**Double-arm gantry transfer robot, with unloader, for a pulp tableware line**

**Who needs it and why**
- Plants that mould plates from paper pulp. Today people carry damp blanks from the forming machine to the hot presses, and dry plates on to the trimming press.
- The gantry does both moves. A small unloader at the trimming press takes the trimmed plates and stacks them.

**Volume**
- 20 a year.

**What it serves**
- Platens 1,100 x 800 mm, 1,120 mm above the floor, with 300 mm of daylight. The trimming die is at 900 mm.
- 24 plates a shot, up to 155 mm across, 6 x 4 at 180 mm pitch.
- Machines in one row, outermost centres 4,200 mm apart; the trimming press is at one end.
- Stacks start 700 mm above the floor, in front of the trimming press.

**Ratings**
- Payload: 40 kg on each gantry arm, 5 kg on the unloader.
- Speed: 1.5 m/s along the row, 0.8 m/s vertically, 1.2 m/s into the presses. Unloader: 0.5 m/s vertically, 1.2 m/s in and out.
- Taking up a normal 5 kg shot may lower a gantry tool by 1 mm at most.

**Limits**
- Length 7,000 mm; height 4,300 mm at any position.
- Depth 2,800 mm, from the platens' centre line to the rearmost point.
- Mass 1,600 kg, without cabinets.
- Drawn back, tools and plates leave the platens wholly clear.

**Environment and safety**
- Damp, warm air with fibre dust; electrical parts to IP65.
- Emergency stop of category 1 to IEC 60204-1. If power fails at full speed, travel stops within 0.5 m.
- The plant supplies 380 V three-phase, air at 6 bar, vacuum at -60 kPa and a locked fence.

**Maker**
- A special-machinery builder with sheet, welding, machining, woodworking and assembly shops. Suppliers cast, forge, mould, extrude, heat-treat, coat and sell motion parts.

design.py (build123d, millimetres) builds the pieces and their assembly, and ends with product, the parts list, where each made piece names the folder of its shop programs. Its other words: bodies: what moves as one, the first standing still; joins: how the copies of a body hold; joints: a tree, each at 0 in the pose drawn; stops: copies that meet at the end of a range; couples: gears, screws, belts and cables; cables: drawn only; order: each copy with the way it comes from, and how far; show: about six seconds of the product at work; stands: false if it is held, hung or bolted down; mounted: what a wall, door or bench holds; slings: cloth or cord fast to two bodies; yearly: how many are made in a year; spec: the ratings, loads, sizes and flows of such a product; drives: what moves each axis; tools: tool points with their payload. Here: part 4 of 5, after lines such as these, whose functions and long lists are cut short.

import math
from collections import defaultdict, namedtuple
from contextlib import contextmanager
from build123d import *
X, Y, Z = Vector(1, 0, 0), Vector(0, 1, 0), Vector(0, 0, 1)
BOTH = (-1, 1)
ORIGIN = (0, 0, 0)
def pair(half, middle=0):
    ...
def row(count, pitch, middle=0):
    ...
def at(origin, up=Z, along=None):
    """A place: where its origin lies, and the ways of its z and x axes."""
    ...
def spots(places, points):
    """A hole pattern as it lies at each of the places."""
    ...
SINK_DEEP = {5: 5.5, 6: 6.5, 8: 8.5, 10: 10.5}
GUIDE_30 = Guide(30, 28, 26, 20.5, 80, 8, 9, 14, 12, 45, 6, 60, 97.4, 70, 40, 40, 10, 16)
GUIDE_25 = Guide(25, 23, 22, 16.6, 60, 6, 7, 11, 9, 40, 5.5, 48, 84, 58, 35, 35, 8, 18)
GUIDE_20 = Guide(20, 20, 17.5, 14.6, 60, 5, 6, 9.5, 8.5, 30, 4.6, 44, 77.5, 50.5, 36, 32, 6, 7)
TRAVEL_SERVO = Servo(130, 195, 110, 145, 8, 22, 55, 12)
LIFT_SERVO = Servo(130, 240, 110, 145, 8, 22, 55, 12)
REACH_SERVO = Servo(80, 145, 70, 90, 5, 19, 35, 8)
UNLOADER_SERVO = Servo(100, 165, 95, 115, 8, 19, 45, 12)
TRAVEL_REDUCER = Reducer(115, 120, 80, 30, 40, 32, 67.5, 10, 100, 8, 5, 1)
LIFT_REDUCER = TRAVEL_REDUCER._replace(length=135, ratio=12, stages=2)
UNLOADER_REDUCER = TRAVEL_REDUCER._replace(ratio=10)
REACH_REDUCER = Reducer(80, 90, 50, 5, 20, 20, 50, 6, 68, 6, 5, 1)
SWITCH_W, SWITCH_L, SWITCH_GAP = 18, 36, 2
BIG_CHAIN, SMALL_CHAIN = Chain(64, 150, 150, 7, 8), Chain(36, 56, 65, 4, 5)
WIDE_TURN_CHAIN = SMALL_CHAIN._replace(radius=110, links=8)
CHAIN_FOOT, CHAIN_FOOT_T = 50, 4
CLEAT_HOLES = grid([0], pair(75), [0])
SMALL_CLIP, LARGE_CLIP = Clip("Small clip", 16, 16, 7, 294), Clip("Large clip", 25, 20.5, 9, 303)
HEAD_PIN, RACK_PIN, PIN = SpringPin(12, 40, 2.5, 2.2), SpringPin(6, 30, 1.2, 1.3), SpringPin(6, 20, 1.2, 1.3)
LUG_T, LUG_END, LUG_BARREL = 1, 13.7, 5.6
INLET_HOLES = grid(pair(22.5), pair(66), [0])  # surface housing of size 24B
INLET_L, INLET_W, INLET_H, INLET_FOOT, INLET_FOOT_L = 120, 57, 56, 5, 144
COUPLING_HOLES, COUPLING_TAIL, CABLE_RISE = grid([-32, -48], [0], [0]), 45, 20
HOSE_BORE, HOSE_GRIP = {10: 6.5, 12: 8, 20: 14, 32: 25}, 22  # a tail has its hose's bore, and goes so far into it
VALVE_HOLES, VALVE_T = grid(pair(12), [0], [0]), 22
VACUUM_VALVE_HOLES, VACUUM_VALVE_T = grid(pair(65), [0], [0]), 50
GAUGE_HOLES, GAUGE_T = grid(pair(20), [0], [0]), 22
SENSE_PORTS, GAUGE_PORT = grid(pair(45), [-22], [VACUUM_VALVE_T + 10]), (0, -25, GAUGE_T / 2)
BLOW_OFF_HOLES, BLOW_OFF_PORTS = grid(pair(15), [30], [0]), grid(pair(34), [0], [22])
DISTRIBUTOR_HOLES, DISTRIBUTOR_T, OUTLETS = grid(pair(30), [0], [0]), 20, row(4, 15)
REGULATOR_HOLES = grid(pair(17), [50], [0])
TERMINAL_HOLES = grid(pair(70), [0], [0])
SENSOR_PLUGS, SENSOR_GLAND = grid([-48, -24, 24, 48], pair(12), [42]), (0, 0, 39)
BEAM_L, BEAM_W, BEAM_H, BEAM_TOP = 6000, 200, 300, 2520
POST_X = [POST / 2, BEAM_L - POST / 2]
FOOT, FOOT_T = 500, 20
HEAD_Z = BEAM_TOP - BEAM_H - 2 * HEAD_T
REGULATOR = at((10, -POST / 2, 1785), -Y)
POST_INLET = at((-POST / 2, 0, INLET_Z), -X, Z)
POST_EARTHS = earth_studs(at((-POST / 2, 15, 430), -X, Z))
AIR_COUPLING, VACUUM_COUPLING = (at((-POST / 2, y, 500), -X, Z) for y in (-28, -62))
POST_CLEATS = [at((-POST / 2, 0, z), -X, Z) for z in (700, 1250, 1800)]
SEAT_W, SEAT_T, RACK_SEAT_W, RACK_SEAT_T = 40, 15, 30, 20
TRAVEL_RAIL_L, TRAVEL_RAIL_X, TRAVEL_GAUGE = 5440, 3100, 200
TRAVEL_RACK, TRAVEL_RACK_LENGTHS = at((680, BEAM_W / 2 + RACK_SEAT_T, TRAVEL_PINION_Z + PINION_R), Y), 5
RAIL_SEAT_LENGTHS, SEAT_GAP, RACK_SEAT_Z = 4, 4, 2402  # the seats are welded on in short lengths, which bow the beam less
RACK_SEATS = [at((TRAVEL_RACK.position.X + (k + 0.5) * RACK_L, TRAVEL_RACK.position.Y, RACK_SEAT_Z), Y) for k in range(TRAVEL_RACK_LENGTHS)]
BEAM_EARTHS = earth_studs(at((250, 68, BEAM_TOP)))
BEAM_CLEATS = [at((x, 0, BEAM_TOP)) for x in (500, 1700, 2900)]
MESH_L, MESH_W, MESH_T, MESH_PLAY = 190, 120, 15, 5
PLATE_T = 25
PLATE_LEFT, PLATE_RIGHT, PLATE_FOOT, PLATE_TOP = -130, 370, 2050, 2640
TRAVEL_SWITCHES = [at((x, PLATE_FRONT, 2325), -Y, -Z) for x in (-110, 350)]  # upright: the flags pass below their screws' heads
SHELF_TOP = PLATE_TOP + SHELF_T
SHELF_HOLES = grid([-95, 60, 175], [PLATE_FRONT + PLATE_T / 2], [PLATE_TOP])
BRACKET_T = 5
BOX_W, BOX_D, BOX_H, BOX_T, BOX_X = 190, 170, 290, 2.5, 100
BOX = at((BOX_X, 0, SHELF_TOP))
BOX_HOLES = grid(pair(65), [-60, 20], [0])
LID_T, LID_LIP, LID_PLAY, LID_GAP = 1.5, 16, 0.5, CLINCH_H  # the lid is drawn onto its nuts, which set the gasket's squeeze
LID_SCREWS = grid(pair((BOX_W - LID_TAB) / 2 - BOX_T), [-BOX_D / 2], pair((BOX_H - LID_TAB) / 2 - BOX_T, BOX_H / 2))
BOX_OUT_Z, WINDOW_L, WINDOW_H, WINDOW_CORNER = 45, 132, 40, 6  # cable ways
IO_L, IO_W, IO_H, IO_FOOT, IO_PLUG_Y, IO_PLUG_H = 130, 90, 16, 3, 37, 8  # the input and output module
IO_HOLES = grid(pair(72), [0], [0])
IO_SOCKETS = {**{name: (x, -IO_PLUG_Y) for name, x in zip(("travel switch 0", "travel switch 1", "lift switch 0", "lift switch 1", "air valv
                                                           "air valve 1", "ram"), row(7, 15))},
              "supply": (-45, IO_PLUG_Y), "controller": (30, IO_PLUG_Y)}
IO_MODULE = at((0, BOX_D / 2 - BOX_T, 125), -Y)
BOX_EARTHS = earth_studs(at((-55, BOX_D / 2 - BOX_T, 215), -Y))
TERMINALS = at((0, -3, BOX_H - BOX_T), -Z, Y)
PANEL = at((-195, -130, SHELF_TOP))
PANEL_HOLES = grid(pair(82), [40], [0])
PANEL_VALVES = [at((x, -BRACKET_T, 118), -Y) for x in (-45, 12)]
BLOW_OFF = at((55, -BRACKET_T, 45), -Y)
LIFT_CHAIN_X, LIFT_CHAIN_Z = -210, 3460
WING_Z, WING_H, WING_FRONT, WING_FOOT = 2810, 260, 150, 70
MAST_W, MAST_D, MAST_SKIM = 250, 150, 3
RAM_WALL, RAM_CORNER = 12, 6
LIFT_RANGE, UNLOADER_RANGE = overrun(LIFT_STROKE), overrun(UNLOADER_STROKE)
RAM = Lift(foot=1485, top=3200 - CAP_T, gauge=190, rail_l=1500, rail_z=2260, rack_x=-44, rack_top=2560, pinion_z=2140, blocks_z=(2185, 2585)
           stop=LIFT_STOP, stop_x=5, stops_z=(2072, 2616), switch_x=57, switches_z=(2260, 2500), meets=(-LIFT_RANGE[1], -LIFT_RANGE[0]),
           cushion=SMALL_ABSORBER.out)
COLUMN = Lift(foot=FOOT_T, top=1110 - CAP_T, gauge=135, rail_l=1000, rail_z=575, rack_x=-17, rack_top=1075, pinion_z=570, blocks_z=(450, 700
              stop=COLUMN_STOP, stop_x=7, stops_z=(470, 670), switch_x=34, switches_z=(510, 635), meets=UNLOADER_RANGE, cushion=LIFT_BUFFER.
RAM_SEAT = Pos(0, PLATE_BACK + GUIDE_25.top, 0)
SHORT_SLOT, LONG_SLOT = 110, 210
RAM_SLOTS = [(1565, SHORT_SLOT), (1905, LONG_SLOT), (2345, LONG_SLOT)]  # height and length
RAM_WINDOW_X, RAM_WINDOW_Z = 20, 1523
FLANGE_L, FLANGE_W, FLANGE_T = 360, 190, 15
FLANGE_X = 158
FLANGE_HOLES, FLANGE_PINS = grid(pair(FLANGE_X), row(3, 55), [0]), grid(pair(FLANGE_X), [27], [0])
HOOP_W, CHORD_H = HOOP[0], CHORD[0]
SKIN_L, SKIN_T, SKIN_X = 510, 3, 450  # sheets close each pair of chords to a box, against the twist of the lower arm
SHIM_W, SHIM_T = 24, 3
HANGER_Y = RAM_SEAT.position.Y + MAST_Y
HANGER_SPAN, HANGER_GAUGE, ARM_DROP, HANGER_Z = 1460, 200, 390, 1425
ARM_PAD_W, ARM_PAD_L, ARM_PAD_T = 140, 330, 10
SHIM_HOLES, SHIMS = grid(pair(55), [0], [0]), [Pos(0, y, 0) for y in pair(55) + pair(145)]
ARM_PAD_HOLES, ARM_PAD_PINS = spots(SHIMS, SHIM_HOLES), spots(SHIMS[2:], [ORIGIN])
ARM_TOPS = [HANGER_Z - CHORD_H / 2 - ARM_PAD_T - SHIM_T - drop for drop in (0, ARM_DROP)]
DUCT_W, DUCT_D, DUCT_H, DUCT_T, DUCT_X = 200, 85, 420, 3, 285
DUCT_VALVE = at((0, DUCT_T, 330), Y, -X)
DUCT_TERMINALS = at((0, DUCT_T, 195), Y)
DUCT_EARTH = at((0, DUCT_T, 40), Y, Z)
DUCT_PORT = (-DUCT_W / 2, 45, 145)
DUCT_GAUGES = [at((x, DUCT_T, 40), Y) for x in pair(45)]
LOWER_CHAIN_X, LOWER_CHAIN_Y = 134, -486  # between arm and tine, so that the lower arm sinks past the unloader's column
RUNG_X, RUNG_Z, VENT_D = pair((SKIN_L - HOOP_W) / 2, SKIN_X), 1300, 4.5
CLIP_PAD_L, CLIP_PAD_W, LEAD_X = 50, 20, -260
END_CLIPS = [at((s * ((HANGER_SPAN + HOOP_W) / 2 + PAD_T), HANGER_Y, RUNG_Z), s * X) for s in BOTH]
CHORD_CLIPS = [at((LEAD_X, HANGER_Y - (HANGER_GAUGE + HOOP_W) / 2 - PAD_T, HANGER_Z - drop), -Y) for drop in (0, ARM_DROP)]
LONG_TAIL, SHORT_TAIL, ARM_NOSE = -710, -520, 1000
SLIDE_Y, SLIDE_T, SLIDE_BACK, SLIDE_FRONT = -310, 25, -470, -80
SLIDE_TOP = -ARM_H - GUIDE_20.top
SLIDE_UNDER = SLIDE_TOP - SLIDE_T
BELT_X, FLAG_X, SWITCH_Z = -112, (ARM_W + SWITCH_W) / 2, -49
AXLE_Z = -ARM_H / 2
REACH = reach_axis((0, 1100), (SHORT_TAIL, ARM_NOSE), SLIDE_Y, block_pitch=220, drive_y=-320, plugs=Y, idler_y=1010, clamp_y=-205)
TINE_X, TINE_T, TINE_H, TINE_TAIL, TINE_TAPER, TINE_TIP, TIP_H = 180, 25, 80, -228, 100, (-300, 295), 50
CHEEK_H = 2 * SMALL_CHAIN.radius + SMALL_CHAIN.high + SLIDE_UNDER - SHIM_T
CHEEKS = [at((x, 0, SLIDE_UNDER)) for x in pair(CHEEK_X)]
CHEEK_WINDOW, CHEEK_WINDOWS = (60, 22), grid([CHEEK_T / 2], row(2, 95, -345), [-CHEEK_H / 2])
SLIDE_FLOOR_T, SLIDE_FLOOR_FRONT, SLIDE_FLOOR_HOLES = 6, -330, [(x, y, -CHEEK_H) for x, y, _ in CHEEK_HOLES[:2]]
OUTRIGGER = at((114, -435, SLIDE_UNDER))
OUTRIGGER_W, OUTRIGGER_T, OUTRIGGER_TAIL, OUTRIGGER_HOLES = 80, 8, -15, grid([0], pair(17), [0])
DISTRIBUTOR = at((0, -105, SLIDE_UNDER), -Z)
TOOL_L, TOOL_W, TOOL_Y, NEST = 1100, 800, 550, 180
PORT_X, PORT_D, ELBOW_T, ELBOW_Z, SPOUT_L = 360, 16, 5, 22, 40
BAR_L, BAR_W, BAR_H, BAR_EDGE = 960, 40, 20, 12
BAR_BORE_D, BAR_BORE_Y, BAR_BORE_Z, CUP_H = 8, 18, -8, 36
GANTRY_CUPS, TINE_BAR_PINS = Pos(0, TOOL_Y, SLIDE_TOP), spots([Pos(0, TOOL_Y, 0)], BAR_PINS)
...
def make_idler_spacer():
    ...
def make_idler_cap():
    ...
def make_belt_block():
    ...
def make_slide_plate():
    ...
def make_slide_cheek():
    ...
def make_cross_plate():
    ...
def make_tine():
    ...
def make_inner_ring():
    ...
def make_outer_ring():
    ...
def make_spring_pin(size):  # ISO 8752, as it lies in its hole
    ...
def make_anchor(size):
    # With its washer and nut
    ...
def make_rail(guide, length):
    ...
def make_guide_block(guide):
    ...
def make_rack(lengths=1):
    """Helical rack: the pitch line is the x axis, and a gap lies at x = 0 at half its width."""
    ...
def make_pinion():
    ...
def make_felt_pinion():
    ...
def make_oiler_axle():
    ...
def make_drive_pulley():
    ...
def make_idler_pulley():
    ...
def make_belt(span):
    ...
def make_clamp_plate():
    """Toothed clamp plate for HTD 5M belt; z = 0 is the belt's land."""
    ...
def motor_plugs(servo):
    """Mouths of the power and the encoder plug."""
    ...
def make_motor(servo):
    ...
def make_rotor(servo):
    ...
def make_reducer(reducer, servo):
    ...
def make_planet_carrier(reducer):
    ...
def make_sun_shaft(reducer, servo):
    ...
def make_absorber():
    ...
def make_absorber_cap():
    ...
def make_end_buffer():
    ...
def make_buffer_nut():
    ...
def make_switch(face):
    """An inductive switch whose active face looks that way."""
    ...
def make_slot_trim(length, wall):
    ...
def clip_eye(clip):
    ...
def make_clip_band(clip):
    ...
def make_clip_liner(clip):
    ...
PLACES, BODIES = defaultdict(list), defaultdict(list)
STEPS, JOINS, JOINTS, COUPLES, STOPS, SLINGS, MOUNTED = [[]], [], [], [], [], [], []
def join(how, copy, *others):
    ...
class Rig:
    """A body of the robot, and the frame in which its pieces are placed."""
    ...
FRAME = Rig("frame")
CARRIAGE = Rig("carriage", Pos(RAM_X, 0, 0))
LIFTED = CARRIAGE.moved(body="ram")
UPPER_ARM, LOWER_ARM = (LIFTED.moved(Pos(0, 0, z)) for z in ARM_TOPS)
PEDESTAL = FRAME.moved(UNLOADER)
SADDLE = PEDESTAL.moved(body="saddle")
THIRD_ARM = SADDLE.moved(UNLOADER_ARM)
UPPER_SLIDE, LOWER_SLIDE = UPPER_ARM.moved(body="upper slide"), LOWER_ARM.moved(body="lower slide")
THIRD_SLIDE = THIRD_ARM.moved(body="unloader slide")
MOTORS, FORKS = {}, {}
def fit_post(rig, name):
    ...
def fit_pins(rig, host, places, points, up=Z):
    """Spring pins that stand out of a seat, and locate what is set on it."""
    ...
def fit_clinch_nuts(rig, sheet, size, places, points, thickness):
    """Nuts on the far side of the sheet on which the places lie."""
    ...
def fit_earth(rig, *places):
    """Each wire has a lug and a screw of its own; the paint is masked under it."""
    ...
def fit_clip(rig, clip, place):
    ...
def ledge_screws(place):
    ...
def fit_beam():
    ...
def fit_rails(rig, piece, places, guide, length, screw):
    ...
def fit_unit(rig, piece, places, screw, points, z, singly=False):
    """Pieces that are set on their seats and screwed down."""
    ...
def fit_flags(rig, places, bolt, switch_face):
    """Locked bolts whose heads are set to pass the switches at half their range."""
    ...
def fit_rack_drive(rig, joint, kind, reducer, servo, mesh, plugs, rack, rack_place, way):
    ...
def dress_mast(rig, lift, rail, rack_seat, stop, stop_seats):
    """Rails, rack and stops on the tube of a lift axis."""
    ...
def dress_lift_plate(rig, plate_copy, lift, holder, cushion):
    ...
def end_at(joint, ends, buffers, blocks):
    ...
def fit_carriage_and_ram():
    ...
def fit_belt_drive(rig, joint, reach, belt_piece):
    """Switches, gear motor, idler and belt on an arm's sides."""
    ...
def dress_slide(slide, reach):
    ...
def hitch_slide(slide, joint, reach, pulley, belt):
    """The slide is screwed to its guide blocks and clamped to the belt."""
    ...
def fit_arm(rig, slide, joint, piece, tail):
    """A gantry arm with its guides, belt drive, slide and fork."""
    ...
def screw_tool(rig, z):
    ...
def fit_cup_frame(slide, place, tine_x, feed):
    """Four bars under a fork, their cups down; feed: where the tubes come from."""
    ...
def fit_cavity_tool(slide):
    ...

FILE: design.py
def weld_hanger():
    rig, levels = LIFTED.moved(Pos(0, HANGER_Y, 0)), ((HANGER_Z, Z), (HANGER_Z - ARM_DROP, -Z))
    chords, rungs, steps, skins, pads = [[], []], [[], []], {}, [], []
    for y in pair(HANGER_GAUGE / 2):
        for level, (z, out) in enumerate(levels):
            chords[level].append(rig.put("Hanger chord", at((0, y, z), X, out), out * 60))
        for s in BOTH:
            post = rig.put("Hanger post", at((s * HANGER_SPAN / 2, y, HANGER_Z - ARM_DROP / 2), Z, s * X), s * X * 60)
            steps[s] = steps.get(s) or rig.put("Hanger rung", at((s * HANGER_SPAN / 2, 0, RUNG_Z), Y, Z))
            join("weld", post, chords[0][-1], chords[1][-1], steps[s])
        for level, (z, out) in enumerate(levels):
            rungs[level] = rungs[level] or rig.put_all("Hanger rung", [at((s * x, 0, z), Y, Z) for s in BOTH for x in RUNG_X], out * 60)
            join("weld", chords[level][-1], *rungs[level])
    for level, z in enumerate(ARM_TOPS):
        join("weld", rig.put("Arm pad", Pos(0, 0, z + SHIM_T), -Z * 50), *chords[level])
    for x in pair(FLANGE_X):
        pads.append(rig.put("Ram pad", Pos(x, 0, HANGER_Z + CHORD_H / 2)))
        join("weld", pads[-1], *chords[0])
    for level, (z, _) in enumerate(levels):
        for place in [at(Vector(x, 0, z) + out * CHORD_H / 2, out) for x in pair(-SKIN_X) for out in (Z, -Z)]:
            skins.append(rig.put("Hanger skin", place, Plane(place).z_dir * 20, Y * 300))
            join("weld", skins[-1], *chords[level])  # stitched
    for place, host in zip(END_CLIPS + CHORD_CLIPS, (steps[-1], steps[1], chords[0][0], chords[1][0])):
        join("weld", LIFTED.put("Clip pad", place), host)
    join("weld", LIFTED.put("Chain tab", LOWER_FEET[1]), chords[1][0])
    with LIFTED.group("duct", Z * 100):
        duct, on_duct = LIFTED.put("Valve duct", DUCT), LIFTED.moved(DUCT)
        for places, points in (([DUCT_VALVE], VACUUM_VALVE_HOLES), (DUCT_GAUGES, GAUGE_HOLES), ([DUCT_TERMINALS], TERMINAL_HOLES)):
            fit_clinch_nuts(on_duct, duct, 4, places, points, DUCT_T)
        fit_clinch_nuts(on_duct, duct, 5, [DUCT_EARTH], [ORIGIN], DUCT_T)
        fit_clinch_nuts(on_duct, duct, 5, ledge_screws(DUCT_LEDGE), [ORIGIN], DUCT_T)
    join("weld", duct, skins[0])
    for pad, point in zip(pads, FLANGE_PINS):
        fit_pins(rig, pad, [Pos(0, 0, RAM.foot - FLANGE_T)], [point])


def fit_hanger():
    with LIFTED.group("arms", -Z * 100):
        weld_hanger()
        for place in CHORD_CLIPS + END_CLIPS:
            fit_clip(LIFTED, SMALL_CLIP, place)
        for rig, slide, name, piece, tail in ((LOWER_ARM, LOWER_SLIDE, "lower", "Short arm", SHORT_TAIL),
                                              (UPPER_ARM, UPPER_SLIDE, "upper", "Long arm", LONG_TAIL)):
            with rig.group(name + " arm", -Z * 20, -Y * 900):
                fit_pins(rig, fit_arm(rig, slide, name + " reach", piece, tail), [Pos(0, HANGER_Y, 0)], ARM_PAD_PINS)
                if slide is UPPER_SLIDE:
                    slide.put("Outrigger", OUTRIGGER, -Z * 60)
                    slide.screws("Screw M6x20", [OUTRIGGER], OUTRIGGER_HOLES, -OUTRIGGER_T, -Z)
                else:
                    slide.put("Slide floor", Pos(0, 0, SLIDE_UNDER), -Z * 40)
                    slide.screws("Screw M6x16", CHEEKS, SLIDE_FLOOR_HOLES, -CHEEK_H - SLIDE_FLOOR_T, -Z)
                rig.put_all("Arm shim", [Pos(0, HANGER_Y, 0) * place for place in SHIMS])
            rig.screws("Screw M6x25", [Pos(0, HANGER_Y, 0)], ARM_PAD_HOLES, SHIM_T + ARM_PAD_T, singly=True, path=(Z * 100, Y * 900))
        fit_unit(LIFTED, "Vacuum valve", [DUCT * DUCT_VALVE], "Screw M4x55", VACUUM_VALVE_HOLES, VACUUM_VALVE_T)
        fit_unit(LIFTED, "Vacuum switch", [DUCT * place for place in DUCT_GAUGES], "Screw M4x30", GAUGE_HOLES, GAUGE_T)
        fit_unit(LIFTED, "Sensor box", [DUCT * DUCT_TERMINALS], "Button screw M4x10", TERMINAL_HOLES, 5, singly=True)
        fit_earth(LIFTED, DUCT * DUCT_EARTH)
        LIFTED.put("Window grommet", DUCT * DUCT_WINDOW)
        LIFTED.put("Round grommet", DUCT * at(DUCT_PORT, -X))
        fit_ledge(LIFTED, DUCT * DUCT_LEDGE)
    LIFTED.screws("Screw M10x30", [Pos(0, HANGER_Y, 0)], FLANGE_HOLES, RAM.foot)


def fit_ledge(rig, place):
    rig.put("Chain ledge", place, Plane(place).x_dir * 40)
    rig.screws("Button screw M5x10", ledge_screws(place), [ORIGIN], BRACKET_T, path=[Plane(place).x_dir * 80])


def fit_services():
    CARRIAGE.put("Shelf", Pos(0, 0, PLATE_TOP), -Y * 350)
    CARRIAGE.screws("Screw M8x25", [Pos()], SHELF_HOLES, SHELF_TOP)
    fit_unit(CARRIAGE, "Valve panel", [PANEL], "Screw M5x16", PANEL_HOLES, BRACKET_T)
    fit_unit(CARRIAGE, "Air valve", [PANEL * place for place in PANEL_VALVES], "Screw M4x30", VALVE_HOLES, VALVE_T)
    fit_unit(CARRIAGE, "Blow off regulator", [PANEL * BLOW_OFF], "Button screw M4x8", BLOW_OFF_HOLES, 3)
    rig, corners = CARRIAGE.moved(BOX), [at(point, -Y) for point in LID_SCREWS]
    with rig.group("junction box", Z * 100):
        box = rig.put("Junction box", Pos())
        roof, floor = rig.put("Box roof", Pos(0, 0, BOX_H)), rig.put("Box floor", Pos(), -Z * 50)
        join("weld", box, roof, floor)  # TIG, tight
        for k, place in enumerate(corners):
            with rig.group(f"lid tab {k + 1}", -Y * 30):
                tab = rig.put("Lid tab", place)
                join("press", rig.put("Clinch nut M4", place), tab)
            join("weld", tab, box, roof if place.position.Z > BOX_H / 2 else floor)
        fit_clinch_nuts(rig, box, 4, [IO_MODULE], IO_HOLES, BOX_T)
        fit_clinch_nuts(rig, roof, 4, [TERMINALS], TERMINAL_HOLES, BOX_T)
        fit_clinch_nuts(rig, box, 5, BOX_EARTHS, [ORIGIN], BOX_T)
        fit_clinch_nuts(rig, box, 5, ledge_screws(BOX_LEDGE), [ORIGIN], BOX_T)
        fit_earth(rig, *BOX_EARTHS)
        rig.put("Terminal strip", TERMINALS)
        rig.screws("Button screw M4x10", [TERMINALS], TERMINAL_HOLES, 5, path=(-Z * 45, -Y * 200))
        fit_unit(rig, "IO module", [IO_MODULE], "Button screw M4x8", IO_HOLES, IO_FOOT)
        for piece, place in zip(("Beam side grommet", "Ram side grommet", "Motor side grommet"), BOX_WINDOWS):
            rig.put(piece, place)
        fit_ledge(rig, BOX_LEDGE)
    rig.screws("Button screw M5x12", [Pos()], BOX_HOLES, BOX_T)
    with rig.group("lid", -Y * 50):
        lid = rig.put("Box lid", Pos())
        join("glue", rig.put("Lid gasket", at((0, -BOX_D / 2 - LID_GAP, BOX_H / 2), Y)), lid)
    rig.screws("Button screw M4x8", corners, [ORIGIN], LID_GAP + LID_T)
    fit_unit(FRAME, "Cable cleat", BEAM_CLEATS, "Screw M5x12", CLEAT_HOLES, INLET_FOOT)
    post = FRAME.moved(Pos(POST_X[0], 0, 0))
    fit_unit(post, "Cable cleat", POST_CLEATS, "Screw M5x12", CLEAT_HOLES, INLET_FOOT)
    fit_unit(post, "Base connector", [POST_INLET], "Screw M5x12", INLET_HOLES, INLET_FOOT, singly=True)
    fit_unit(post, "Air coupling", [AIR_COUPLING], "Screw M5x12", COUPLING_HOLES, INLET_FOOT)
    fit_unit(post, "Vacuum coupling", [VACUUM_COUPLING], "Screw M5x12", COUPLING_HOLES, INLET_FOOT)
    fit_earth(post, *POST_EARTHS)
    fit_earth(FRAME, *BEAM_EARTHS)
    fit_unit(post, "Filter regulator", [REGULATOR], "Button screw M5x10", REGULATOR_HOLES, 3)
    post.put("Shut off valve", REGULATOR * at((-26, 0, 35), -X))


def fit_chain(piece, loop, place, first, second):
    """A cable chain is screwed to two bodies and folds between them; its place is given in the first one's frame."""
    SLINGS.append([first.lay(piece, place, "threaded"), first.body, second.body])
    for body, foot in zip((first.body, second.body), chain_feet(loop)):
        first.moved(place, body).screws("Button screw M5x12" if body == FRAME.body else "Button screw M5x10", [foot], foot_holes(loop.chain),
                                        CHAIN_FOOT_T)


def fit_unloader():
    PEDESTAL.slide("unloader lift", SADDLE.body, (0, 0, COLUMN.pinion_z), Z, UNLOADER_RANGE)
    with PEDESTAL.group("pedestal", Z * 100):
        base = PEDESTAL.put("Base plate", Pos())
        column = PEDESTAL.put("Column", Pos(0, 0, COLUMN.foot))
        join("weld", column, base, PEDESTAL.put("Column cap", Pos(0, COLUMN_Y, COLUMN.top)))
        rack_seat = PEDESTAL.put("Rack seat", lift_rack(COLUMN) * TRAVEL_RACK.inverse() * RACK_SEATS[0])
        pads = PEDESTAL.put_all("Column pad", mast_stops(COLUMN))
        join("weld", column, rack_seat, *pads, *PEDESTAL.put_all("Column seat", lift_rails(COLUMN)))
    MOUNTED.extend([base, *PEDESTAL.screws("Floor anchor", [Pos()], BASE_HOLES, FOOT_T, singly=True)])
    fit_unit(PEDESTAL, "Base connector", [COLUMN_INLET], "Screw M5x12", INLET_HOLES, INLET_FOOT, singly=True)
    fit_unit(PEDESTAL, "Hose coupling", [COLUMN_COUPLING], "Screw M5x12", COUPLING_HOLES, INLET_FOOT, singly=True)
    fit_earth(PEDESTAL, *COLUMN_EARTHS)
    fit_clip(PEDESTAL, LARGE_CLIP, COLUMN_CLIP)
    rack, stops = dress_mast(PEDESTAL, COLUMN, "Unloader rail", rack_seat, "Column stop", pads)
    fit_flags(PEDESTAL.moved(COLUMN_FRONT), mast_flags(COLUMN), "Bolt M8x45", RACK_SEAT_T + GUIDE_25.top - SWITCH_W)
    SADDLE.put_all("Unloader block", lift_blocks(COLUMN), Z * 700)
    with SADDLE.group("saddle", -Y * 100):
        saddle = SADDLE.put("Saddle", Pos(0, -GUIDE_25.top, SADDLE_TOP))
        end_at("unloader lift", UNLOADER_RANGE, dress_lift_plate(SADDLE, saddle, COLUMN, "Column stop", ["Lift buffer"]), stops)
    SADDLE.screws("Screw M6x25", lift_blocks(COLUMN), block_holes(GUIDE_25), GUIDE_25.top + GUIDE_25.under)
    fit_earth(SADDLE, SADDLE_EARTH)
    fit_rack_drive(SADDLE, "unloader lift", "Unloader", UNLOADER_REDUCER, UNLOADER_SERVO, lift_mesh(COLUMN), -Z, rack, lift_rack(COLUMN), Z)
    for place in KNEES:
        SADDLE.put("Knee", place, -Y * 50)
        SADDLE.put_all("Screw M6x30", [at(point + Y * (PLATE_T - SINK_DEEP[6]), Y) for point in spots([place], KNEE_BACK_HOLES)])
    fit_clip(SADDLE, LARGE_CLIP, KNEES[0] * KNEE_CLIP)
    table, = fit_unit(SADDLE, "Arm table", [Pos(0, 0, SADDLE_TOP)], "Screw M6x20", TABLE_HOLES + spots(KNEES, KNEE_TOP_HOLES), TABLE_T - SINK_DEEP[6])
    fit_pins(THIRD_ARM, table, [Pos(0, 0, LEG_FOOT)], LEG_PINS)
    with THIRD_ARM.group("unloader arm", Z * 20, -X * 150, Z * 400):
        fit_unloader_arm(THIRD_ARM, THIRD_SLIDE, "unloader reach", UNLOADER_REACH)
    THIRD_ARM.screws("Screw M6x25", [Pos()], LEG_HOLES, LEG_FOOT - TABLE_T, -Z, singly=True)
    fit_skirt(THIRD_ARM)

def fit_unloader_arm(rig, slide, joint, reach):
    over, slide_over = rig.moved(TURNED_OVER), slide.moved(TURNED_OVER)
    rig.slide(joint, slide.body, (0, RUNNER_Y, GUIDE_20.top), Y, reach.ends)
    channel = rig.put("Unloader arm", Pos())
    rig.put("Hose grommet", at(LEG_PORT, -X))
    fit_rails(over, "Short rail", reach.rails, GUIDE_20, reach.rail_l, "Screw M5x20")
    slide_over.put_all("Short block", reach.blocks, -Y * 450)
    fit_pins(rig, channel, STOP_BARS, STOP_BAR_PINS)
    stops = fit_unit(rig, "Stop bar", STOP_BARS, "Screw M6x30", STOP_BAR_HOLES, BUFFER_BAR_H - SINK_DEEP[6])
    pulley, belt = fit_belt_drive(over, joint, reach, "Short belt")
    with rig.group(slide.body, Z * 80):
        runner = slide.put("Runner plate", Pos())
        slide.put_all("Buffer bar", BUFFER_BARS, -Z * 40)
        slide.screws("Screw M8x35", BUFFER_BARS, BUFFER_BAR_HOLES, SLIDE_T - SINK_DEEP[8])
        end_at(joint, reach.ends, [slide.put_all("Reach buffer", [bar * at(eye, X) for eye in BUFFER_EYES])[1] for bar in BUFFER_BARS], stops)
        fit_pins(slide, runner, [blade * Pos(0, 0, RUNNER_TOP) for blade in BLADES], BLADE_PINS)
        dress_slide(slide_over, reach)
    hitch_slide(slide_over, joint, reach, pulley, belt)
    FORKS[slide.body] = fit_unit(slide, "Unloader tine", BLADES, "Screw M6x60", BLADE_FEET, BLADE_TOP)
    slide.put("Hood back", Pos(), -Y * 40)
    slide.put_all("Screw M6x25", [at(point - Y * HOOD_BACK_T, -Y) for point in spots(BLADES, BLADE_END_HOLES)])
    slide.put("Hose grommet", at((0, BLADE_TAIL - HOOD_BACK_T, HOSE_HOLE_Z), -Y))
    fit_unit(slide, "Distributor", [UNLOADER_DISTRIBUTOR], "Screw M4x30", DISTRIBUTOR_HOLES, DISTRIBUTOR_T)
    slide.put("Hood", Pos())
    for s in BOTH:
        slide.put_all("Screw M5x12", [at((s * (HOOD_SIDE + HOOD_T), y, z), s * X) for _, y, z in HOOD_SCREWS])
    fit_unit(slide, "Chain arm", [Pos()], "Screw M5x16", CHAIN_ARM_HOLES, HOOD_TOP + BRACKET_T)


def fit_skirt(rig):
    rig.put_all("Skirt spacer", SKIRT_SPACERS)
    with rig.group("skirt", -X * 150):
        fit_clinch_nuts(rig, rig.put("Skirt", Pos()), 5, UNLOADER_FEET[:1], foot_holes(WIDE_TURN_CHAIN), SKIRT_T)
    rig.screws("Button screw M5x12", [Pos()], SKIRT_HOLES, LEG_FOOT - SKIRT_T, -Z)
    rig.screws("Button screw M5x10", SKIRT_SPACERS, [ORIGIN], SKIRT_OUT + SKIRT_T)


for post_x, post_name in zip(POST_X, ("near", "far")):
    fit_post(FRAME.moved(Pos(post_x, 0, 0)), post_name)
fit_beam()
fit_carriage_and_ram()
fit_hanger()
fit_services()
fit_chain("Travel chain", TRAVEL_LOOP, TRAVEL_CHAIN, FRAME, CARRIAGE)
fit_chain("Lift chain", LIFT_LOOP, LIFT_CHAIN, CARRIAGE, LIFTED)
fit_chain("Upper chain", UPPER_LOOP, UPPER_CHAIN, LIFTED.moved(body=UPPER_SLIDE.body), LIFTED)
fit_chain("Lower chain", LOWER_LOOP, LOWER_CHAIN, LIFTED.moved(body=LOWER_SLIDE.body), LIFTED)
fit_unloader()
fit_chain("Unloader chain", UNLOADER_LOOP, UNLOADER_CHAIN, THIRD_ARM, THIRD_SLIDE)
TOOLS = [{**fit_cavity_tool(UPPER_SLIDE), "payload_kg": 40},
         {**fit_cup_frame(LOWER_SLIDE, GANTRY_CUPS, TINE_X, X - Y), "payload_kg": 40},
         {**fit_cup_frame(THIRD_SLIDE, UNLOADER_CUPS, BLADE_X, -Y), "payload_kg": 5}]
screw_tool(LOWER_SLIDE.moved(GANTRY_CUPS), TIP_H)
fit_unit(LOWER_SLIDE, "Distributor", [DISTRIBUTOR], "Screw M4x30", DISTRIBUTOR_HOLES, DISTRIBUTOR_T)
THIRD_SLIDE.screws("Screw M6x40", [UNLOADER_CUPS], BLADE_BAR_HOLES, BLADE_TIP_H)


# ======== Cables and hoses ========

CABLES = []
BLACK_CABLE, GREY_HOSE, WHITE_TUBE, EARTH_WIRE = "black rubber", "#55565a rubber", "#e4e4df plastic", "#7a9a2e plastic"
Lane = namedtuple("Lane", "d across up")  # a cable's place in its bundle
TRUNK = {"travel power": Lane(12, 54, -5), "travel encoder": Lane(7, 54, 8), "lift power": Lane(14, 37, -5), "lift encoder": Lane(7, 37, 8),
         "upper reach power": Lane(9, 21, -5), "upper reach encoder": Lane(7, 21, 8), "lower reach power": Lane(9, 8, -5),
         "lower reach encoder": Lane(7, 8, 8), "control": Lane(10, -5, -5), "earth": Lane(5, -5, 8), "air": Lane(10, -19, 0),
         "vacuum": Lane(32, -44, 0)}
MOTOR_PAIR = {"power": Lane(9, 3.5, 0), "encoder": Lane(7, -4.5, 0)}
UPPER_HOSE, LOWER_HOSE, LOWER_LEADS = Lane(20, -45, 0), Lane(12, 2, 0), [Lane(4, -5.5, up) for up in pair(2.2)]
CARRIAGE_MOTORS = {"travel power": 25, "travel encoder": 42, "lift power": 5, "lift encoder": -15}  # where each leaves the box's back
SIDE_LEADS, BACK_LEADS = [Lane(4, across, up) for up in (8, -8) for across in (40, 52)], [Lane(4, across, 0) for across in (-50, -40)]
BEAM_SIDE_LANES = [lane._replace(up=-lane.up) for lane in TRUNK.values()]
RAM_SIDE_LANES = [lane for name, lane in TRUNK.items() if name not in CARRIAGE_MOTORS] + SIDE_LEADS
MOTOR_SIDE_LANES = [Lane(TRUNK[name].d, x, 0) for name, x in CARRIAGE_MOTORS.items()] + BACK_LEADS
HARNESS = {"unloader lift power": Lane(12, 6.5, 0), "unloader lift encoder": Lane(7, 0, 8.5), "unloader reach power": Lane(9, -8, 0),
           "unloader reach encoder": Lane(7, 0, -8.5), "earth": Lane(3.5, -2, 3.6)}
HARNESS_LEADS = [Lane(4, across, up) for across in pair(5.8) for up in pair(8.5)]
SENSOR_D, TOOL_HOSE_D, TUBE_D, SENSE_TUBE_D = 4, 12, 8, 4
PRESSURE_LEAD = Lane(SENSOR_D, -19, 10)
NEAR_POST, IN_BOX, IN_DUCT = FRAME.moved(Pos(POST_X[0], 0, 0)), CARRIAGE.moved(BOX), LIFTED.moved(DUCT)


def via(rig, *stations):
    return [[rig.body, rig.point(point), rig.way(Vector(way).normalized())] for point, way in stations]


def abreast(rig, normal, lane, *stations):
    """One cable of a bundle that bends about the normal."""
    return via(rig, *[(Vector(point) - normal * lane.across + normal.cross(way).normalized() * lane.up, way) for point, way in stations])


def backward(*legs):
    return [[body, point, [-value for value in way]] for leg in legs[::-1] for body, point, way in leg[::-1]]


def cable(d, *legs, finish=BLACK_CABLE):
    CABLES.append({"d": d, "finish": finish, "through": [station for leg in legs for station in leg]})


def through_chain(loop, place, first, second, lane):
    pivots, radius = links(loop), loop.chain.radius
    return (abreast(Rig(first.body, place), Z, lane, (pivots[0].position, X), (ORIGIN, X))
            + abreast(Rig(second.body, place), Z, lane, ((radius, radius), Y), ((0, 2 * radius), -X), (pivots[-1].position, -X)))


def through_clip(rig, place, clip, lane, way):
    """Up (1) or down (-1) through a loop clamp."""
    return abreast(rig, Plane(place).x_dir, lane, (spots([place * Pos(-clip.screw, 0, 0)], [clip_eye(clip)])[0], way * Z))


def plug(name):
    joint, _, lead = name.rpartition(" ")
    _, rig, servo = MOTORS[joint]
    return via(rig, (motor_plugs(servo)[lead == "encoder"], -Y))


def lug(rig, place):
    return via(rig.moved(place), ((LUG_END - 1, 0, LUG_BARREL / 2), X))


def onto_lug(rig, place, side):
    """A wire that comes past its lug and turns back into it."""
    return via(rig.moved(place), ((30, side * 15, 36), X)) + backward(lug(rig, place))


def hose_tail(rig, place):
    return via(rig.moved(place), ((COUPLING_TAIL - HOSE_GRIP, 0, CABLE_RISE), X))


def inlet(rig, place, across, up):
    return via(rig.moved(place), ((INLET_W / 2, across, INLET_H / 2 + up), X))


def switch_lead(rig, place):
    return via(rig.moved(place), ((SWITCH_W / 2 - SWITCH_L, 0, SWITCH_W / 2), -X))


def io_plug(name):
    return via(IN_BOX.moved(IO_MODULE), ((*IO_SOCKETS[name], IO_H + IO_PLUG_H), -Z))


def sensor_plug(point):
    return via(IN_DUCT.moved(DUCT_TERMINALS), (point, -Z))


def box_entry(window, lane, way):
    return via(IN_BOX.moved(BOX_WINDOWS[window]), *[((lane.across, lane.up, way * z - BOX_T / 2), way * Z) for z in pair(BOX_T)])


def air_port(valve, y):
    return via(CARRIAGE.moved(PANEL * PANEL_VALVES[valve]), ((0, y, VALVE_T + 16), Z))


def post_way(lane, top=1850):
    return abreast(FRAME, -Y, lane, ((-CABLE_RISE, 0, 690), Z), ((-CABLE_RISE, 0, top), Z))


def beam_end_way(lane):
    radius = max(50, 3 * lane.d)
    off = radius / 2 - lane.d / 5
    return abreast(FRAME, -Y, lane, ((-CABLE_RISE, 0, HEAD_Z), Z), ((-off, 0, BEAM_TOP + off - radius), Z), ((radius - off, 0, BEAM_TOP + off), X))


def beam_way(lane):
    """Along the beam and through the travel chain into the junction box."""
    return (abreast(FRAME, -Y, lane, ((450, 0, BEAM_TOP + CABLE_RISE), X), ((2950, 0, BEAM_TOP + CABLE_RISE), X))
            + through_chain(TRAVEL_LOOP, TRAVEL_CHAIN, FRAME, CARRIAGE, lane) + box_entry(0, lane._replace(up=-lane.up), -1))


def from_base(lane):
    return inlet(NEAR_POST, POST_INLET, lane.across - 10, lane.up - 8) + post_way(lane) + beam_end_way(lane) + beam_way(lane)


def box_way(lane):
    return abreast(IN_BOX, -Y, lane, ((0, 0, (BOX_IN_Z + BOX_OUT_Z) / 2), -Z)) + box_entry(1, lane, 1)


def ram_way(lane):
    """Through the lift chain and down the inside of the ram."""
    x, y = 45 + lane.across, HANGER_Y + lane.up
    return (through_chain(LIFT_LOOP, CARRIAGE.frame * LIFT_CHAIN, CARRIAGE, LIFTED, lane)
            + via(LIFTED, ((LIFT_CHAIN_X + lane.across, 210 - lane.up, WING_Z - WING_H / 2), -Z),
                  ((-MAST_W / 2, y, RAM_SLOTS[2][0] + lane.across), X),
                  ((x, y, 2180), -Z), ((x, y, 1800), -Z)))


def round_hanger(side, lane, foot):
    """Along the hanger's top, down its end, clear of the upper tool, and back in at the height foot."""
    x, top = side * (HANGER_SPAN / 2 - 20), HANGER_Z + CHORD_H / 2 + 28
    return (abreast(LIFTED, Y, lane, ((x, HANGER_Y - 15, top), side * X), ((x + side * 65, HANGER_Y - 15, top - 65), -Z))
            + through_clip(LIFTED, END_CLIPS[side > 0], SMALL_CLIP, lane, -1)
            + abreast(LIFTED, Y, lane, ((x + side * 65, HANGER_Y - 15, foot + 65), -Z), ((x, HANGER_Y - 15, foot), -side * X)))


def lay_motor_cables():
    """Each runs unbroken from the base connector to its motor's plug."""
    for name, x in CARRIAGE_MOTORS.items():
        lane = TRUNK[name]
        out = via(IN_BOX, ((x, 35, BOX_OUT_Z + 60), -Z)) + box_entry(2, Lane(lane.d, x, 0), 1)
        if name.startswith("travel"):
            out += via(CARRIAGE, ((135 + x, 215, SHELF_TOP + 25), Y + X / 2 - Z / 2))
        else:
            low, y = 2020 + x, plug(name)[0][1][1]
            out += via(CARRIAGE, ((130 + x, 175, SHELF_TOP + 30), Y + X / 2 - Z / 2), ((153 + x, 212, 2600), -Z), ((143 + x, 212, 2470), -Z),
                       ((143 + x, 212, low + 60), -Z), ((125 + x, 165, low), -Y - X / 2), ((-100, y + 48, low), -X - Y / 2), ((-160, y, 2085), Z))
        cable(lane.d, from_base(lane), out, plug(name))
    for level, (arm_name, rig) in enumerate((("upper", UPPER_ARM), ("lower", LOWER_ARM))):
        for lead, beside in MOTOR_PAIR.items():
            name = f"{arm_name} reach {lead}"
            out = abreast(LIFTED, Y, beside, ((-MAST_W / 2, HANGER_Y, 1535 + 20 * level), -X))
            over = HANGER_Z - level * ARM_DROP + CHORD_H / 2 + 15
            if level:
                out += abreast(LIFTED, Y, beside, ((LEAD_X, HANGER_Y - 15, HANGER_Z + CHORD_H / 2 + 12), -X))
                out += round_hanger(-1, beside, over)
            out += abreast(LIFTED, X, beside, ((LEAD_X - 12, 200, over), -Y)) + through_clip(LIFTED, CHORD_CLIPS[level], SMALL_CLIP, beside, -1)
            out += abreast(rig, X, beside, ((LEAD_X - 12, 110, AXLE_Z), -Y), ((LEAD_X - 12, -60, AXLE_Z), -Y))
            cable(beside.d, from_base(TRUNK[name]), box_way(TRUNK[name]), ram_way(TRUNK[name]), out, plug(name))


def into_duct(y, z):
    """Out of the ram's front and through the duct's port, so far off its middle."""
    port = spots([DUCT], [DUCT_PORT])[0] + (0, y, z)
    return via(LIFTED, ((RAM_WINDOW_X - 2 * z, RAM_SEAT.position.Y, RAM_WINDOW_Z + z), -Y), ((85, 180 + y, 1550 + z), X + Z / 3),
               (port - X * 10, X), (port + X * 15, X))


def lay_services():
    control, earth, air, vacuum = (TRUNK[name] for name in ("control", "earth", "air", "vacuum"))
    strip = TERMINALS.position.Z - 28
    cable(control.d, from_base(control), via(IN_BOX, ((15, control.across, strip + 12), -X)))
    cable(control.d, via(IN_BOX, ((-8, control.across, strip), -Z)), box_way(control), ram_way(control), into_duct(2, -6),
          via(IN_DUCT, ((-20, 85, 160), X + Z)), sensor_plug(SENSOR_GLAND))
    for name, d, y in (("supply", 6, 45), ("controller", 8, 30), ("ram", 8, -25)):
        cable(d, via(IN_BOX, ((-8, y, strip), -Z)), io_plug(name))
    for way in (inlet(NEAR_POST, POST_INLET, -30, 0) + onto_lug(NEAR_POST, POST_EARTHS[0], 1),
                lug(NEAR_POST, POST_EARTHS[1]) + post_way(earth) + beam_end_way(earth) + onto_lug(FRAME, BEAM_EARTHS[0], -1),
                lug(FRAME, BEAM_EARTHS[1]) + beam_way(earth) + backward(lug(IN_BOX, BOX_EARTHS[1])),
                lug(IN_BOX, BOX_EARTHS[0]) + box_way(earth) + ram_way(earth) + into_duct(-7, 0) + backward(lug(IN_DUCT, DUCT_EARTH))):
        cable(earth.d, way, finish=EARTH_WIRE)
    port = (DUCT * DUCT_VALVE * Pos(0, 0, VACUUM_VALVE_T + 15)).position
    cable(vacuum.d, hose_tail(NEAR_POST, VACUUM_COUPLING), post_way(vacuum), beam_end_way(vacuum), beam_way(vacuum), box_way(vacuum), ram_way(vacuum),
          via(LIFTED, ((MAST_W / 2, HANGER_Y, 1575), X), ((port.X, 440, port.Z - 210), Y), ((port.X, 545, port.Z - 105), Z),
              ((port.X, 440, port.Z), -Y), (port, -Y)))
    regulator = NEAR_POST.moved(REGULATOR)
    cable(air.d, hose_tail(NEAR_POST, AIR_COUPLING), post_way(air, 1500), via(regulator, ((-150, -45, 20), Y), ((-110, 0, 35), X)))
    cable(air.d, via(regulator, ((50, 0, 35), X), ((90, -45, 40), -Y), ((-40, -160, 45), -X), ((-180, 0, 10), Y)), beam_end_way(air), beam_way(air),
          box_way(air), via(CARRIAGE, ((-50, -70, 2750), Z - Y), ((-70, -170, 2788), -Y), ((-125, -215, 2788), -X)), backward(air_port(1, 18)))
    cable(SENSOR_D, inlet(NEAR_POST, POST_INLET, -14, 12), via(FRAME, ((-40, -14, 540), Z)), post_way(PRESSURE_LEAD, 1550),
          via(regulator, ((-135, -130, -10), Y + Z), ((-90, -85, 15), X), ((-35, -24, 9), Y)))
    cable(TUBE_D, air_port(1, -18), via(CARRIAGE, ((-212, -210, 2770), -X + Z / 2)), backward(air_port(0, 18)), finish=GREY_HOSE)
    # Blow-off air reaches the tools only through its own regulator, whose relief valve guards the wet tool's closing plate
    low_in, low_out = (via(CARRIAGE.moved(PANEL * BLOW_OFF), (port, X)) for port in BLOW_OFF_PORTS)
    cable(TUBE_D, air_port(0, -18), via(CARRIAGE, ((-240, -205, 2722), -Z)), low_in, finish=GREY_HOSE)
    cable(air.d, low_out, via(CARRIAGE, ((-68, -115, 2685), Y), ((-130, -50, 2672), -X)), ram_way(air), into_duct(2, 6),
          via(IN_DUCT, ((-25, 90, 225), Z)), via(IN_DUCT.moved(DUCT_VALVE), ((0, -35, 42), Y)), finish=GREY_HOSE)


def lay_sensor_leads():
    for k, (s, place) in enumerate(zip(BOTH, TRAVEL_SWITCHES)):
        x, aside, over_rack = (20, 120)[k], -25 - 8 * k, RACK_SEAT_Z + 23
        cable(SENSOR_D, switch_lead(CARRIAGE, place),
              via(CARRIAGE, ((place.position.X - s * 45, 153, over_rack), -s * X), ((x + s * 30, 153, over_rack), -s * X)),
              via(CARRIAGE, ((x, 153, 2460), Z), ((x, 153, PLATE_TOP - 75), Z), ((x - 10, 100, 2620), -Y), ((aside, -100, 2625), -Y),
                  ((aside, -122, 2646), Z), ((aside, -100, 2666), Y), ((aside, -15, 2672), Y)),
              box_entry(1, SIDE_LEADS[k], -1), io_plug(f"travel switch {k}"))
    for k, place in enumerate(lift_switches(RAM)):
        x = -56 + 6 * k
        cable(SENSOR_D, switch_lead(CARRIAGE.moved(RAM_SEAT), place),
              via(CARRIAGE, ((x, 191, place.position.Z + 50), Z), ((x, 191, 2660), Z), ((x + 50, 150, 2695), X - Y / 2)),
              box_entry(2, BACK_LEADS[k], -1), io_plug(f"lift switch {k}"))
    for k, place in enumerate(PANEL_VALVES):
        cable(SENSOR_D, via(CARRIAGE.moved(PANEL * place), ((0, 68, VALVE_T + 12), Y)),
              via(CARRIAGE, ((-110, -165, 2890 - 15 * k), X), ((-60, -100, 2860 - 15 * k), Y - Z), ((-40, 20, 2760), Y / 2 - Z)),
              box_entry(1, SIDE_LEADS[2 + k], -1), io_plug(f"air valve {k}"))
    for k, (s, place) in enumerate(zip(BOTH, DUCT_GAUGES)):
        switch, (coil_plug, switch_plug) = IN_DUCT.moved(place), SENSOR_PLUGS[6 * k:][:2]
        cable(SENSE_TUBE_D, via(IN_DUCT.moved(DUCT_VALVE), (SENSE_PORTS[1 - k], Z)),
              via(IN_DUCT, ((s * 85, 75, 270), -Z), ((s * 85, 20, 190), -Z), ((s * 85, 14, 120), -Z)),
              via(switch, (GAUGE_PORT, Y)), finish=WHITE_TUBE)
        cable(SENSOR_D, via(switch, ((0, -10, GAUGE_T), Z)), via(IN_DUCT, ((s * 70, 70, 150), Z)), sensor_plug(switch_plug))
        cable(SENSOR_D, via(IN_DUCT, ((s * 45, 46, 395), Y), ((s * 70, 75, 340), -Z), ((s * 70, 65, 240), -Z)), sensor_plug(coil_plug))
    for level, rig in enumerate((UPPER_ARM, LOWER_ARM)):
        for k, (s, place, lane) in enumerate(zip(BOTH, REACH.switches, LOWER_LEADS)):
            meet, socket = HANGER_Y + (35 if level else HANGER_GAUGE), SENSOR_PLUGS[2 + 2 * level + k]
            lead = switch_lead(rig, place) + via(rig, ((FLAG_X, place.position.Y - s * 25, 3), -s * Y), ((FLAG_X, meet + s * 40, 3), -s * Y),
                                                 ((110, meet + 3 * s, 45), Z))
            if level:
                lead += via(LIFTED, ((190, meet + 3 * s, OVER_CHORD), X)) + backward(round_hanger(1, lane, OVER_CHORD))
                lead += via(IN_DUCT, ((DUCT_W / 2, DUCT_D + 25 + 3 * s, 15), -X))
            else:
                lead += via(LIFTED, ((240 + 3 * s, meet - 110, HANGER_Z + 60), X / 2 - Y))
            cable(SENSOR_D, lead, via(IN_DUCT, ((socket[0] + 3 * s, 75, 140), Z)), sensor_plug(socket))


def lay_tool_hoses():
    valve, feed = IN_DUCT.moved(DUCT_VALVE), ((0, 26, DISTRIBUTOR_T / 2), -Y)
    beside, spout, window = TINE_X + (TINE_T + UPPER_HOSE.d) / 2 + 1, SLIDE_TOP + ELBOW_Z, DUCT_WINDOW.position.Z  # tied along the tine
    cable(UPPER_HOSE.d, via(valve, ((45, -50, 36), -Y)), via(IN_DUCT, ((-45, 72, window + 62), -Z), ((-45, 8, window), -Y)),
          backward(through_chain(UPPER_LOOP, CARRIAGE.frame * UPPER_CHAIN, UPPER_SLIDE, LIFTED, UPPER_HOSE)),
          via(UPPER_SLIDE, ((DUCT_X + UPPER_HOSE.across, -390, SLIDE_UNDER + BIG_CHAIN.high / 2), Y), ((beside, -200, spout), Y),
              ((beside, TOOL_Y - 110, spout), Y), ((PORT_X - SPOUT_L - 5, TOOL_Y, spout), X), ((PORT_X - SPOUT_L + HOSE_GRIP, TOOL_Y, spout), X)))
    x, y = LOWER_CHAIN_X, HANGER_Y - 25
    cable(LOWER_HOSE.d, via(valve, ((-45, -50, 36), -Y)), via(IN_DUCT, ((40, 75, 215), Y - Z), ((DUCT_W / 2, DUCT_D + 25, 75), X - Z)),
          round_hanger(1, LOWER_HOSE, OVER_CHORD),
          via(LIFTED, ((x + 200, y, OVER_CHORD), -X), ((x + 65, y, UNDER_CHORD + 130), -X), ((x, y - 5, UNDER_CHORD + 65), -Z),
              ((x, y - 70, UNDER_CHORD), -Y)),
          backward(through_chain(LOWER_LOOP, CARRIAGE.frame * LOWER_CHAIN, LOWER_SLIDE, LIFTED, LOWER_HOSE)),
          via(LOWER_SLIDE, ((x, -370, SLIDE_UNDER - CHEEK_H / 2), Y)), via(LOWER_SLIDE.moved(CHEEKS[1]), (CHEEK_WINDOWS[1], Y - X)),
          via(LOWER_SLIDE.moved(DISTRIBUTOR), feed))
    low = -BAR_H - 11
    for x, y in zip(OUTLETS, row(4, NEST, BAR_BORE_Y)):  # PTFE tubes: they enter the hot presses
        outlet = ((x, -24, DISTRIBUTOR_T / 2), -Y)
        cable(TUBE_D, via(LOWER_SLIDE.moved(DISTRIBUTOR), outlet),
              via(LOWER_SLIDE.moved(GANTRY_CUPS), ((50 + 0.7 * x, -420, low), Y), ((50 + 0.7 * x, y - 70, low), Y), ((14, y - 14, low), Y - X)),
              finish=WHITE_TUBE)
        between = -0.7 * x  # the unloader's blades
        cable(TUBE_D, via(THIRD_SLIDE.moved(UNLOADER_DISTRIBUTOR), outlet),
              via(THIRD_SLIDE, ((between, 50, BLADE_TOP), 3 * Y - Z), ((between, 350, BLADE_UNDER + BLADE_TIP_H / 2), Y)),
              via(THIRD_SLIDE.moved(UNLOADER_CUPS), ((between, y - 160, BLADE_TIP_H / 2), Y), ((0, y - 45, low), Y), ((0, y - 20, low), Y)),
              finish=WHITE_TUBE)
    # The unloader's hose is tied to its harness as far as the saddle; it runs on inside the channel, and through the chain into the hood
    side, back, port = LOOP_X - 20, COLUMN_BACK + CABLE_RISE, Vector(LEG_PORT)
    chain_x, chain_y, _ = CHAIN_ARM_EYE
    cable(TOOL_HOSE_D, hose_tail(PEDESTAL, COLUMN_COUPLING),
          via(PEDESTAL, ((COLUMN_COUPLING.position.X, back, 690), Z), ((-110, back, 740), -X), ((side, back, 690), -Z),
              ((side, back, COLUMN_LOOP_Z), -Z)),
          via(SADDLE, ((side, -115, SADDLE_LOOP_Z), Z), ((side + 10, -115, 690), Z)),
          via(THIRD_ARM, ((0, 170, -130), Z - X / 2), ((-25, 90, port.Z), -Y), ((-25, port.Y + 45, port.Z), -Y), (port + X * CHANNEL_WALL / 2, -X),
              ((chain_x, port.Y + 65, LEG_FOOT + WIDE_TURN_CHAIN.high / 2), Y)),
          through_chain(UNLOADER_LOOP, THIRD_ARM.frame * UNLOADER_CHAIN, THIRD_ARM, THIRD_SLIDE, Lane(TOOL_HOSE_D, 0, 0)),
          via(THIRD_SLIDE, ((chain_x, chain_y - CHAIN_FOOT / 2, HOOD_TOP + 22), -Y), ((chain_x / 2 - 15, chain_y - 72, HOOD_TOP - 5), X - Z / 3),
              ((0, BLADE_TAIL - 40, HOSE_HOLE_Z), Y)),
          via(THIRD_SLIDE.moved(UNLOADER_DISTRIBUTOR), feed))


def saddle_way(lane):
    """From the clip on the column's back, in a free loop on its far side, to the clip on the knee."""
    back, z = COLUMN_BACK + 15, COLUMN_CLIP.position.Z
    return (through_clip(PEDESTAL, COLUMN_CLIP, LARGE_CLIP, lane, 1) + abreast(PEDESTAL, Y, lane, ((LOOP_X / 2, back, z - LOOP_X / 2), -X))
            + abreast(PEDESTAL, X, lane, ((LOOP_X, back, z), -Z), ((LOOP_X, back, COLUMN_LOOP_Z), -Z))
            + abreast(SADDLE, X, lane, ((LOOP_X, -115, SADDLE_LOOP_Z), Z))
            + through_clip(SADDLE, KNEES[0] * KNEE_CLIP, LARGE_CLIP, lane, 1))


def lay_unloader():
    def from_column(lane):
        return inlet(PEDESTAL, COLUMN_INLET, -4 * lane.across, lane.up) + saddle_way(lane)

    for k, lead in enumerate(MOTOR_PAIR):
        lane, mouth = HARNESS["unloader lift " + lead], SADDLE_FRONT - MESH_T - UNLOADER_REDUCER.length + motor_plugs(UNLOADER_SERVO)[k][2]
        x = lift_mesh(COLUMN).position.X - 14 * k
        cable(lane.d, from_column(lane), via(SADDLE, ((-128, -152, 740), -Y), ((-124, -188, 690), X / 4 - Z), ((-75, -165, 560), X / 4 - Z),
                                             ((x - 30, -195, 470), X - Y), ((x, mouth + 40, 458), -Y)), plug("unloader lift " + lead))
        lane, x = HARNESS["unloader reach " + lead], UNLOADER.position.Y - UNLOADER_REACH.mount.position.Y - 12 * k
        cable(lane.d, from_column(lane), via(SADDLE, ((-150, -105, 760), Z - X), ((x, -20, 795), Y), ((x, 60 + 38 * k, 795), Y)),
              plug("unloader reach " + lead))
    for place, lane in zip(lift_switches(COLUMN), HARNESS_LEADS):
        z = place.position.Z
        cable(lane.d, from_column(lane), via(SADDLE, ((-135, -75, 735), Y), ((-135, -33, 695), -Z), ((-135, -33, z + 30), -Z), ((-105, -33, z), X)),
              backward(switch_lead(SADDLE, place)))
    for s, place, lane in zip(BOTH, UNLOADER_REACH.switches, HARNESS_LEADS[2:]):
        low = LEG_FOOT + 8
        along = via(THIRD_ARM, ((60, 118, LEG_FOOT - 35), -X), ((-55, 118, LEG_FOOT - 35), -X), ((-FLAG_X, 118, LEG_FOOT - 12), Z),
                    ((-FLAG_X, 118 + s * 22, low), s * Y), ((-FLAG_X, place.position.Y - s * 22, low), s * Y))
        cable(lane.d, from_column(lane), along, backward(switch_lead(THIRD_ARM.moved(TURNED_OVER), place)))
    earth = HARNESS["earth"]
    cable(earth.d, inlet(PEDESTAL, COLUMN_INLET, 45, 0), onto_lug(PEDESTAL, COLUMN_EARTHS[1], 1), finish=EARTH_WIRE)
    cable(earth.d, lug(PEDESTAL, COLUMN_EARTHS[0]), saddle_way(earth), backward(lug(SADDLE, SADDLE_EARTH)), finish=EARTH_WIRE)


UNDER_CHORD, OVER_CHORD = LOWER_FEET[1].position.Z - SMALL_CHAIN.high / 2, HANGER_Z - ARM_DROP + CHORD_H / 2 + 15
LOOP_X, COLUMN_LOOP_Z, SADDLE_LOOP_Z = -140, 470, 500  # the hanging loop's two legs end here; it has slack for the whole lift
lay_motor_cables()
lay_services()
lay_sensor_leads()
lay_tool_hoses()
lay_unloader()


def copies(name, piece):
    return [place * piece for place in PLACES[name]]


if __name__ == "__main__":
    assembly = Compound(children=[
        *copies("Foot plate", make_foot_plate()),  # Foot plate
        *copies("Post", make_post()),  # Post
        *copies("Head plate", make_head_plate()),  # Head plate
        *copies("Foot gusset", make_foot_gusset()),  # Foot gusset
        *copies("Head gusset", make_head_gusset()),  # Head gusset
        *copies("Brace pad", make_brace_pad()),  # Brace pad
        *copies("Brace strut", make_brace_strut()),  # Brace strut
        *copies("Brace leg", make_brace_leg()),  # Brace leg
        *copies("Brace shoe", make_brace_shoe()),  # Brace shoe
        *copies("Head pin", make_spring_pin(HEAD_PIN)),  # Head pin

        *copies("Beam", make_beam()),  # Beam
        *copies("Rack seat", make_rack_seat()),  # Rack seat
        *copies("Rail seat", make_rail_seat()),  # Rail seat
        *copies("Stop seat", make_stop_seat()),  # Stop seat
        *copies("Beam cap", make_beam_cap()),  # Beam cap
        *copies("Post anchor", make_anchor(20)),  # Post anchor
        *copies("Floor anchor", make_anchor(12)),  # Floor anchor
        *copies("Travel rail", make_rail(GUIDE_30, TRAVEL_RAIL_L)),  # Travel rail
        *copies("Travel rack", make_rack(TRAVEL_RACK_LENGTHS)),  # Travel rack
        *copies("Chain tray", make_chain_tray()),  # Chain tray
        *copies("Travel block", make_guide_block(GUIDE_30)),  # Travel block
        *copies("Carriage plate", make_carriage_plate()),  # Carriage plate
        *copies("Limit switch", make_switch(Z)),  # Limit switch
        *copies("Reach switch", make_switch(X)),  # Reach switch
        *copies("Spring pin", make_spring_pin(PIN)),  # Spring pin
        *copies("Lift holder", make_lift_holder()),  # Lift holder
        *copies("Absorber", make_absorber()),  # Absorber
        *copies("Absorber cap", make_absorber_cap()),  # Absorber cap
        *copies("Lift stop", make_lift_stop()),  # Lift stop
        *copies("Oiler axle", make_oiler_axle()),  # Oiler axle
        *copies("Felt pinion", make_felt_pinion()),  # Felt pinion
        *copies("End stop", make_end_stop()),  # End stop
        *copies("End buffer", make_end_buffer()),  # End buffer
        *copies("Buffer nut", make_buffer_nut()),  # Buffer nut
        *copies("Mesh plate", make_mesh_plate()),  # Mesh plate
        *copies("Travel reducer", make_reducer(TRAVEL_REDUCER, TRAVEL_SERVO)),  # Travel reducer
        *copies("Travel planet carrier", make_planet_carrier(TRAVEL_REDUCER)),  # Travel planet carrier
        *copies("Travel sun shaft", make_sun_shaft(TRAVEL_REDUCER, TRAVEL_SERVO)),  # Travel sun shaft
        *copies("Pinion", make_pinion()),  # Pinion
        *copies("Pinion washer", make_pinion_washer()),  # Pinion washer
        *copies("Travel motor", make_motor(TRAVEL_SERVO)),  # Travel motor
        *copies("Travel rotor", make_rotor(TRAVEL_SERVO)),  # Travel rotor
        *copies("Jack block", make_jack_block()),  # Jack block
        *copies("Ram", make_ram()),  # Ram
        *copies("Ram flange", make_ram_flange()),  # Ram flange
        *copies("Ram cap", make_ram_cap()),  # Ram cap
        *copies("Lift rail", make_rail(GUIDE_25, RAM.rail_l)),  # Lift rail
        *copies("Lift rack", make_rack()),  # Lift rack
        *copies("Rack pin", make_spring_pin(RACK_PIN)),  # Rack pin
        *copies("Long trim", make_slot_trim(LONG_SLOT, RAM_WALL)),  # Long trim
        *copies("Short trim", make_slot_trim(SHORT_SLOT, RAM_WALL)),  # Short trim
        *copies("Front trim", make_slot_trim(SHORT_SLOT, RAM_WALL - MAST_SKIM)),  # Front trim
        *copies("Chain wing", make_chain_wing()),  # Chain wing
        *copies("Lift block", make_guide_block(GUIDE_25)),  # Lift block
        *copies("Lift reducer", make_reducer(LIFT_REDUCER, LIFT_SERVO)),  # Lift reducer
        *copies("Lift planet carrier", make_planet_carrier(LIFT_REDUCER)),  # Lift planet carrier
        *copies("Lift sun shaft", make_sun_shaft(LIFT_REDUCER, LIFT_SERVO)),  # Lift sun shaft
        *copies("Lift motor", make_motor(LIFT_SERVO)),  # Lift motor
        *copies("Lift rotor", make_rotor(LIFT_SERVO)),  # Lift rotor
        *copies("Hanger chord", make_hanger_chord()),  # Hanger chord
        *copies("Hanger post", make_hanger_post()),  # Hanger post
        *copies("Hanger rung", make_hanger_rung()),  # Hanger rung
        *copies("Arm pad", make_arm_pad()),  # Arm pad
        *copies("Ram pad", make_ram_pad()),  # Ram pad
        *copies("Hanger skin", make_hanger_skin()),  # Hanger skin
        *copies("Clip pad", make_clip_pad()),  # Clip pad
        *copies("Chain tab", make_chain_tab()),  # Chain tab
        *copies("Valve duct", make_valve_duct()),  # Valve duct
        *copies("Small clip band", make_clip_band(SMALL_CLIP)),  # Small clip band
        *copies("Small clip liner", make_clip_liner(SMALL_CLIP)),  # Small clip liner
        *copies("Large clip band", make_clip_band(LARGE_CLIP)),  # Large clip band
        *copies("Large clip liner", make_clip_liner(LARGE_CLIP)),  # Large clip liner
        *copies("Short arm", make_short_arm()),  # Short arm
        *copies("Reach rail", make_rail(GUIDE_20, REACH.rail_l)),  # Reach rail
        *copies("Stop block", make_stop_block()),  # Stop block
        *copies("Reach holder", make_reach_holder()),  # Reach holder
        *copies("Motor block", make_motor_block()),  # Motor block
        *copies("Motor plate", make_motor_plate()),  # Motor plate
        *copies("Reach reducer", make_reducer(REACH_REDUCER, REACH_SERVO)),  # Reach reducer
        *copies("Reach planet carrier", make_planet_carrier(REACH_REDUCER)),  # Reach planet carrier
        *copies("Reach sun shaft", make_sun_shaft(REACH_REDUCER, REACH_SERVO)),  # Reach sun shaft
        *copies("Drive pulley", make_drive_pulley()),  # Drive pulley
        *copies("Reach motor", make_motor(REACH_SERVO)),  # Reach motor
        *copies("Reach rotor", make_rotor(REACH_SERVO)),  # Reach rotor
        *copies("Tensioner", make_tensioner()),  # Tensioner
        *copies("Idler axle", make_idler_axle()),  # Idler axle
        *copies("Idler pulley", make_idler_pulley()),  # Idler pulley
        *copies("Idler spacer", make_idler_spacer()),  # Idler spacer
        *copies("Outer ring", make_outer_ring()),  # Outer ring
        *copies("Inner ring", make_inner_ring()),  # Inner ring
        *copies("Idler cap", make_idler_cap()),  # Idler cap
        *copies("Belt", make_belt(REACH.span)),  # Belt
        *copies("Reach block", make_guide_block(GUIDE_20)),  # Reach block
        *copies("Arm cap", make_arm_cap()),  # Arm cap
        *copies("Slide plate", make_slide_plate()),  # Slide plate
        *copies("Slide cheek", make_slide_cheek()),  # Slide cheek
        *copies("Cross plate", make_cross_plate()),  # Cross plate
        *copies("Belt block", make_belt_block()),  # Belt block
        *copies("Belt clamp", make_clamp_plate()),  # Belt clamp
        *copies("Tine", make_tine()),  # Tine
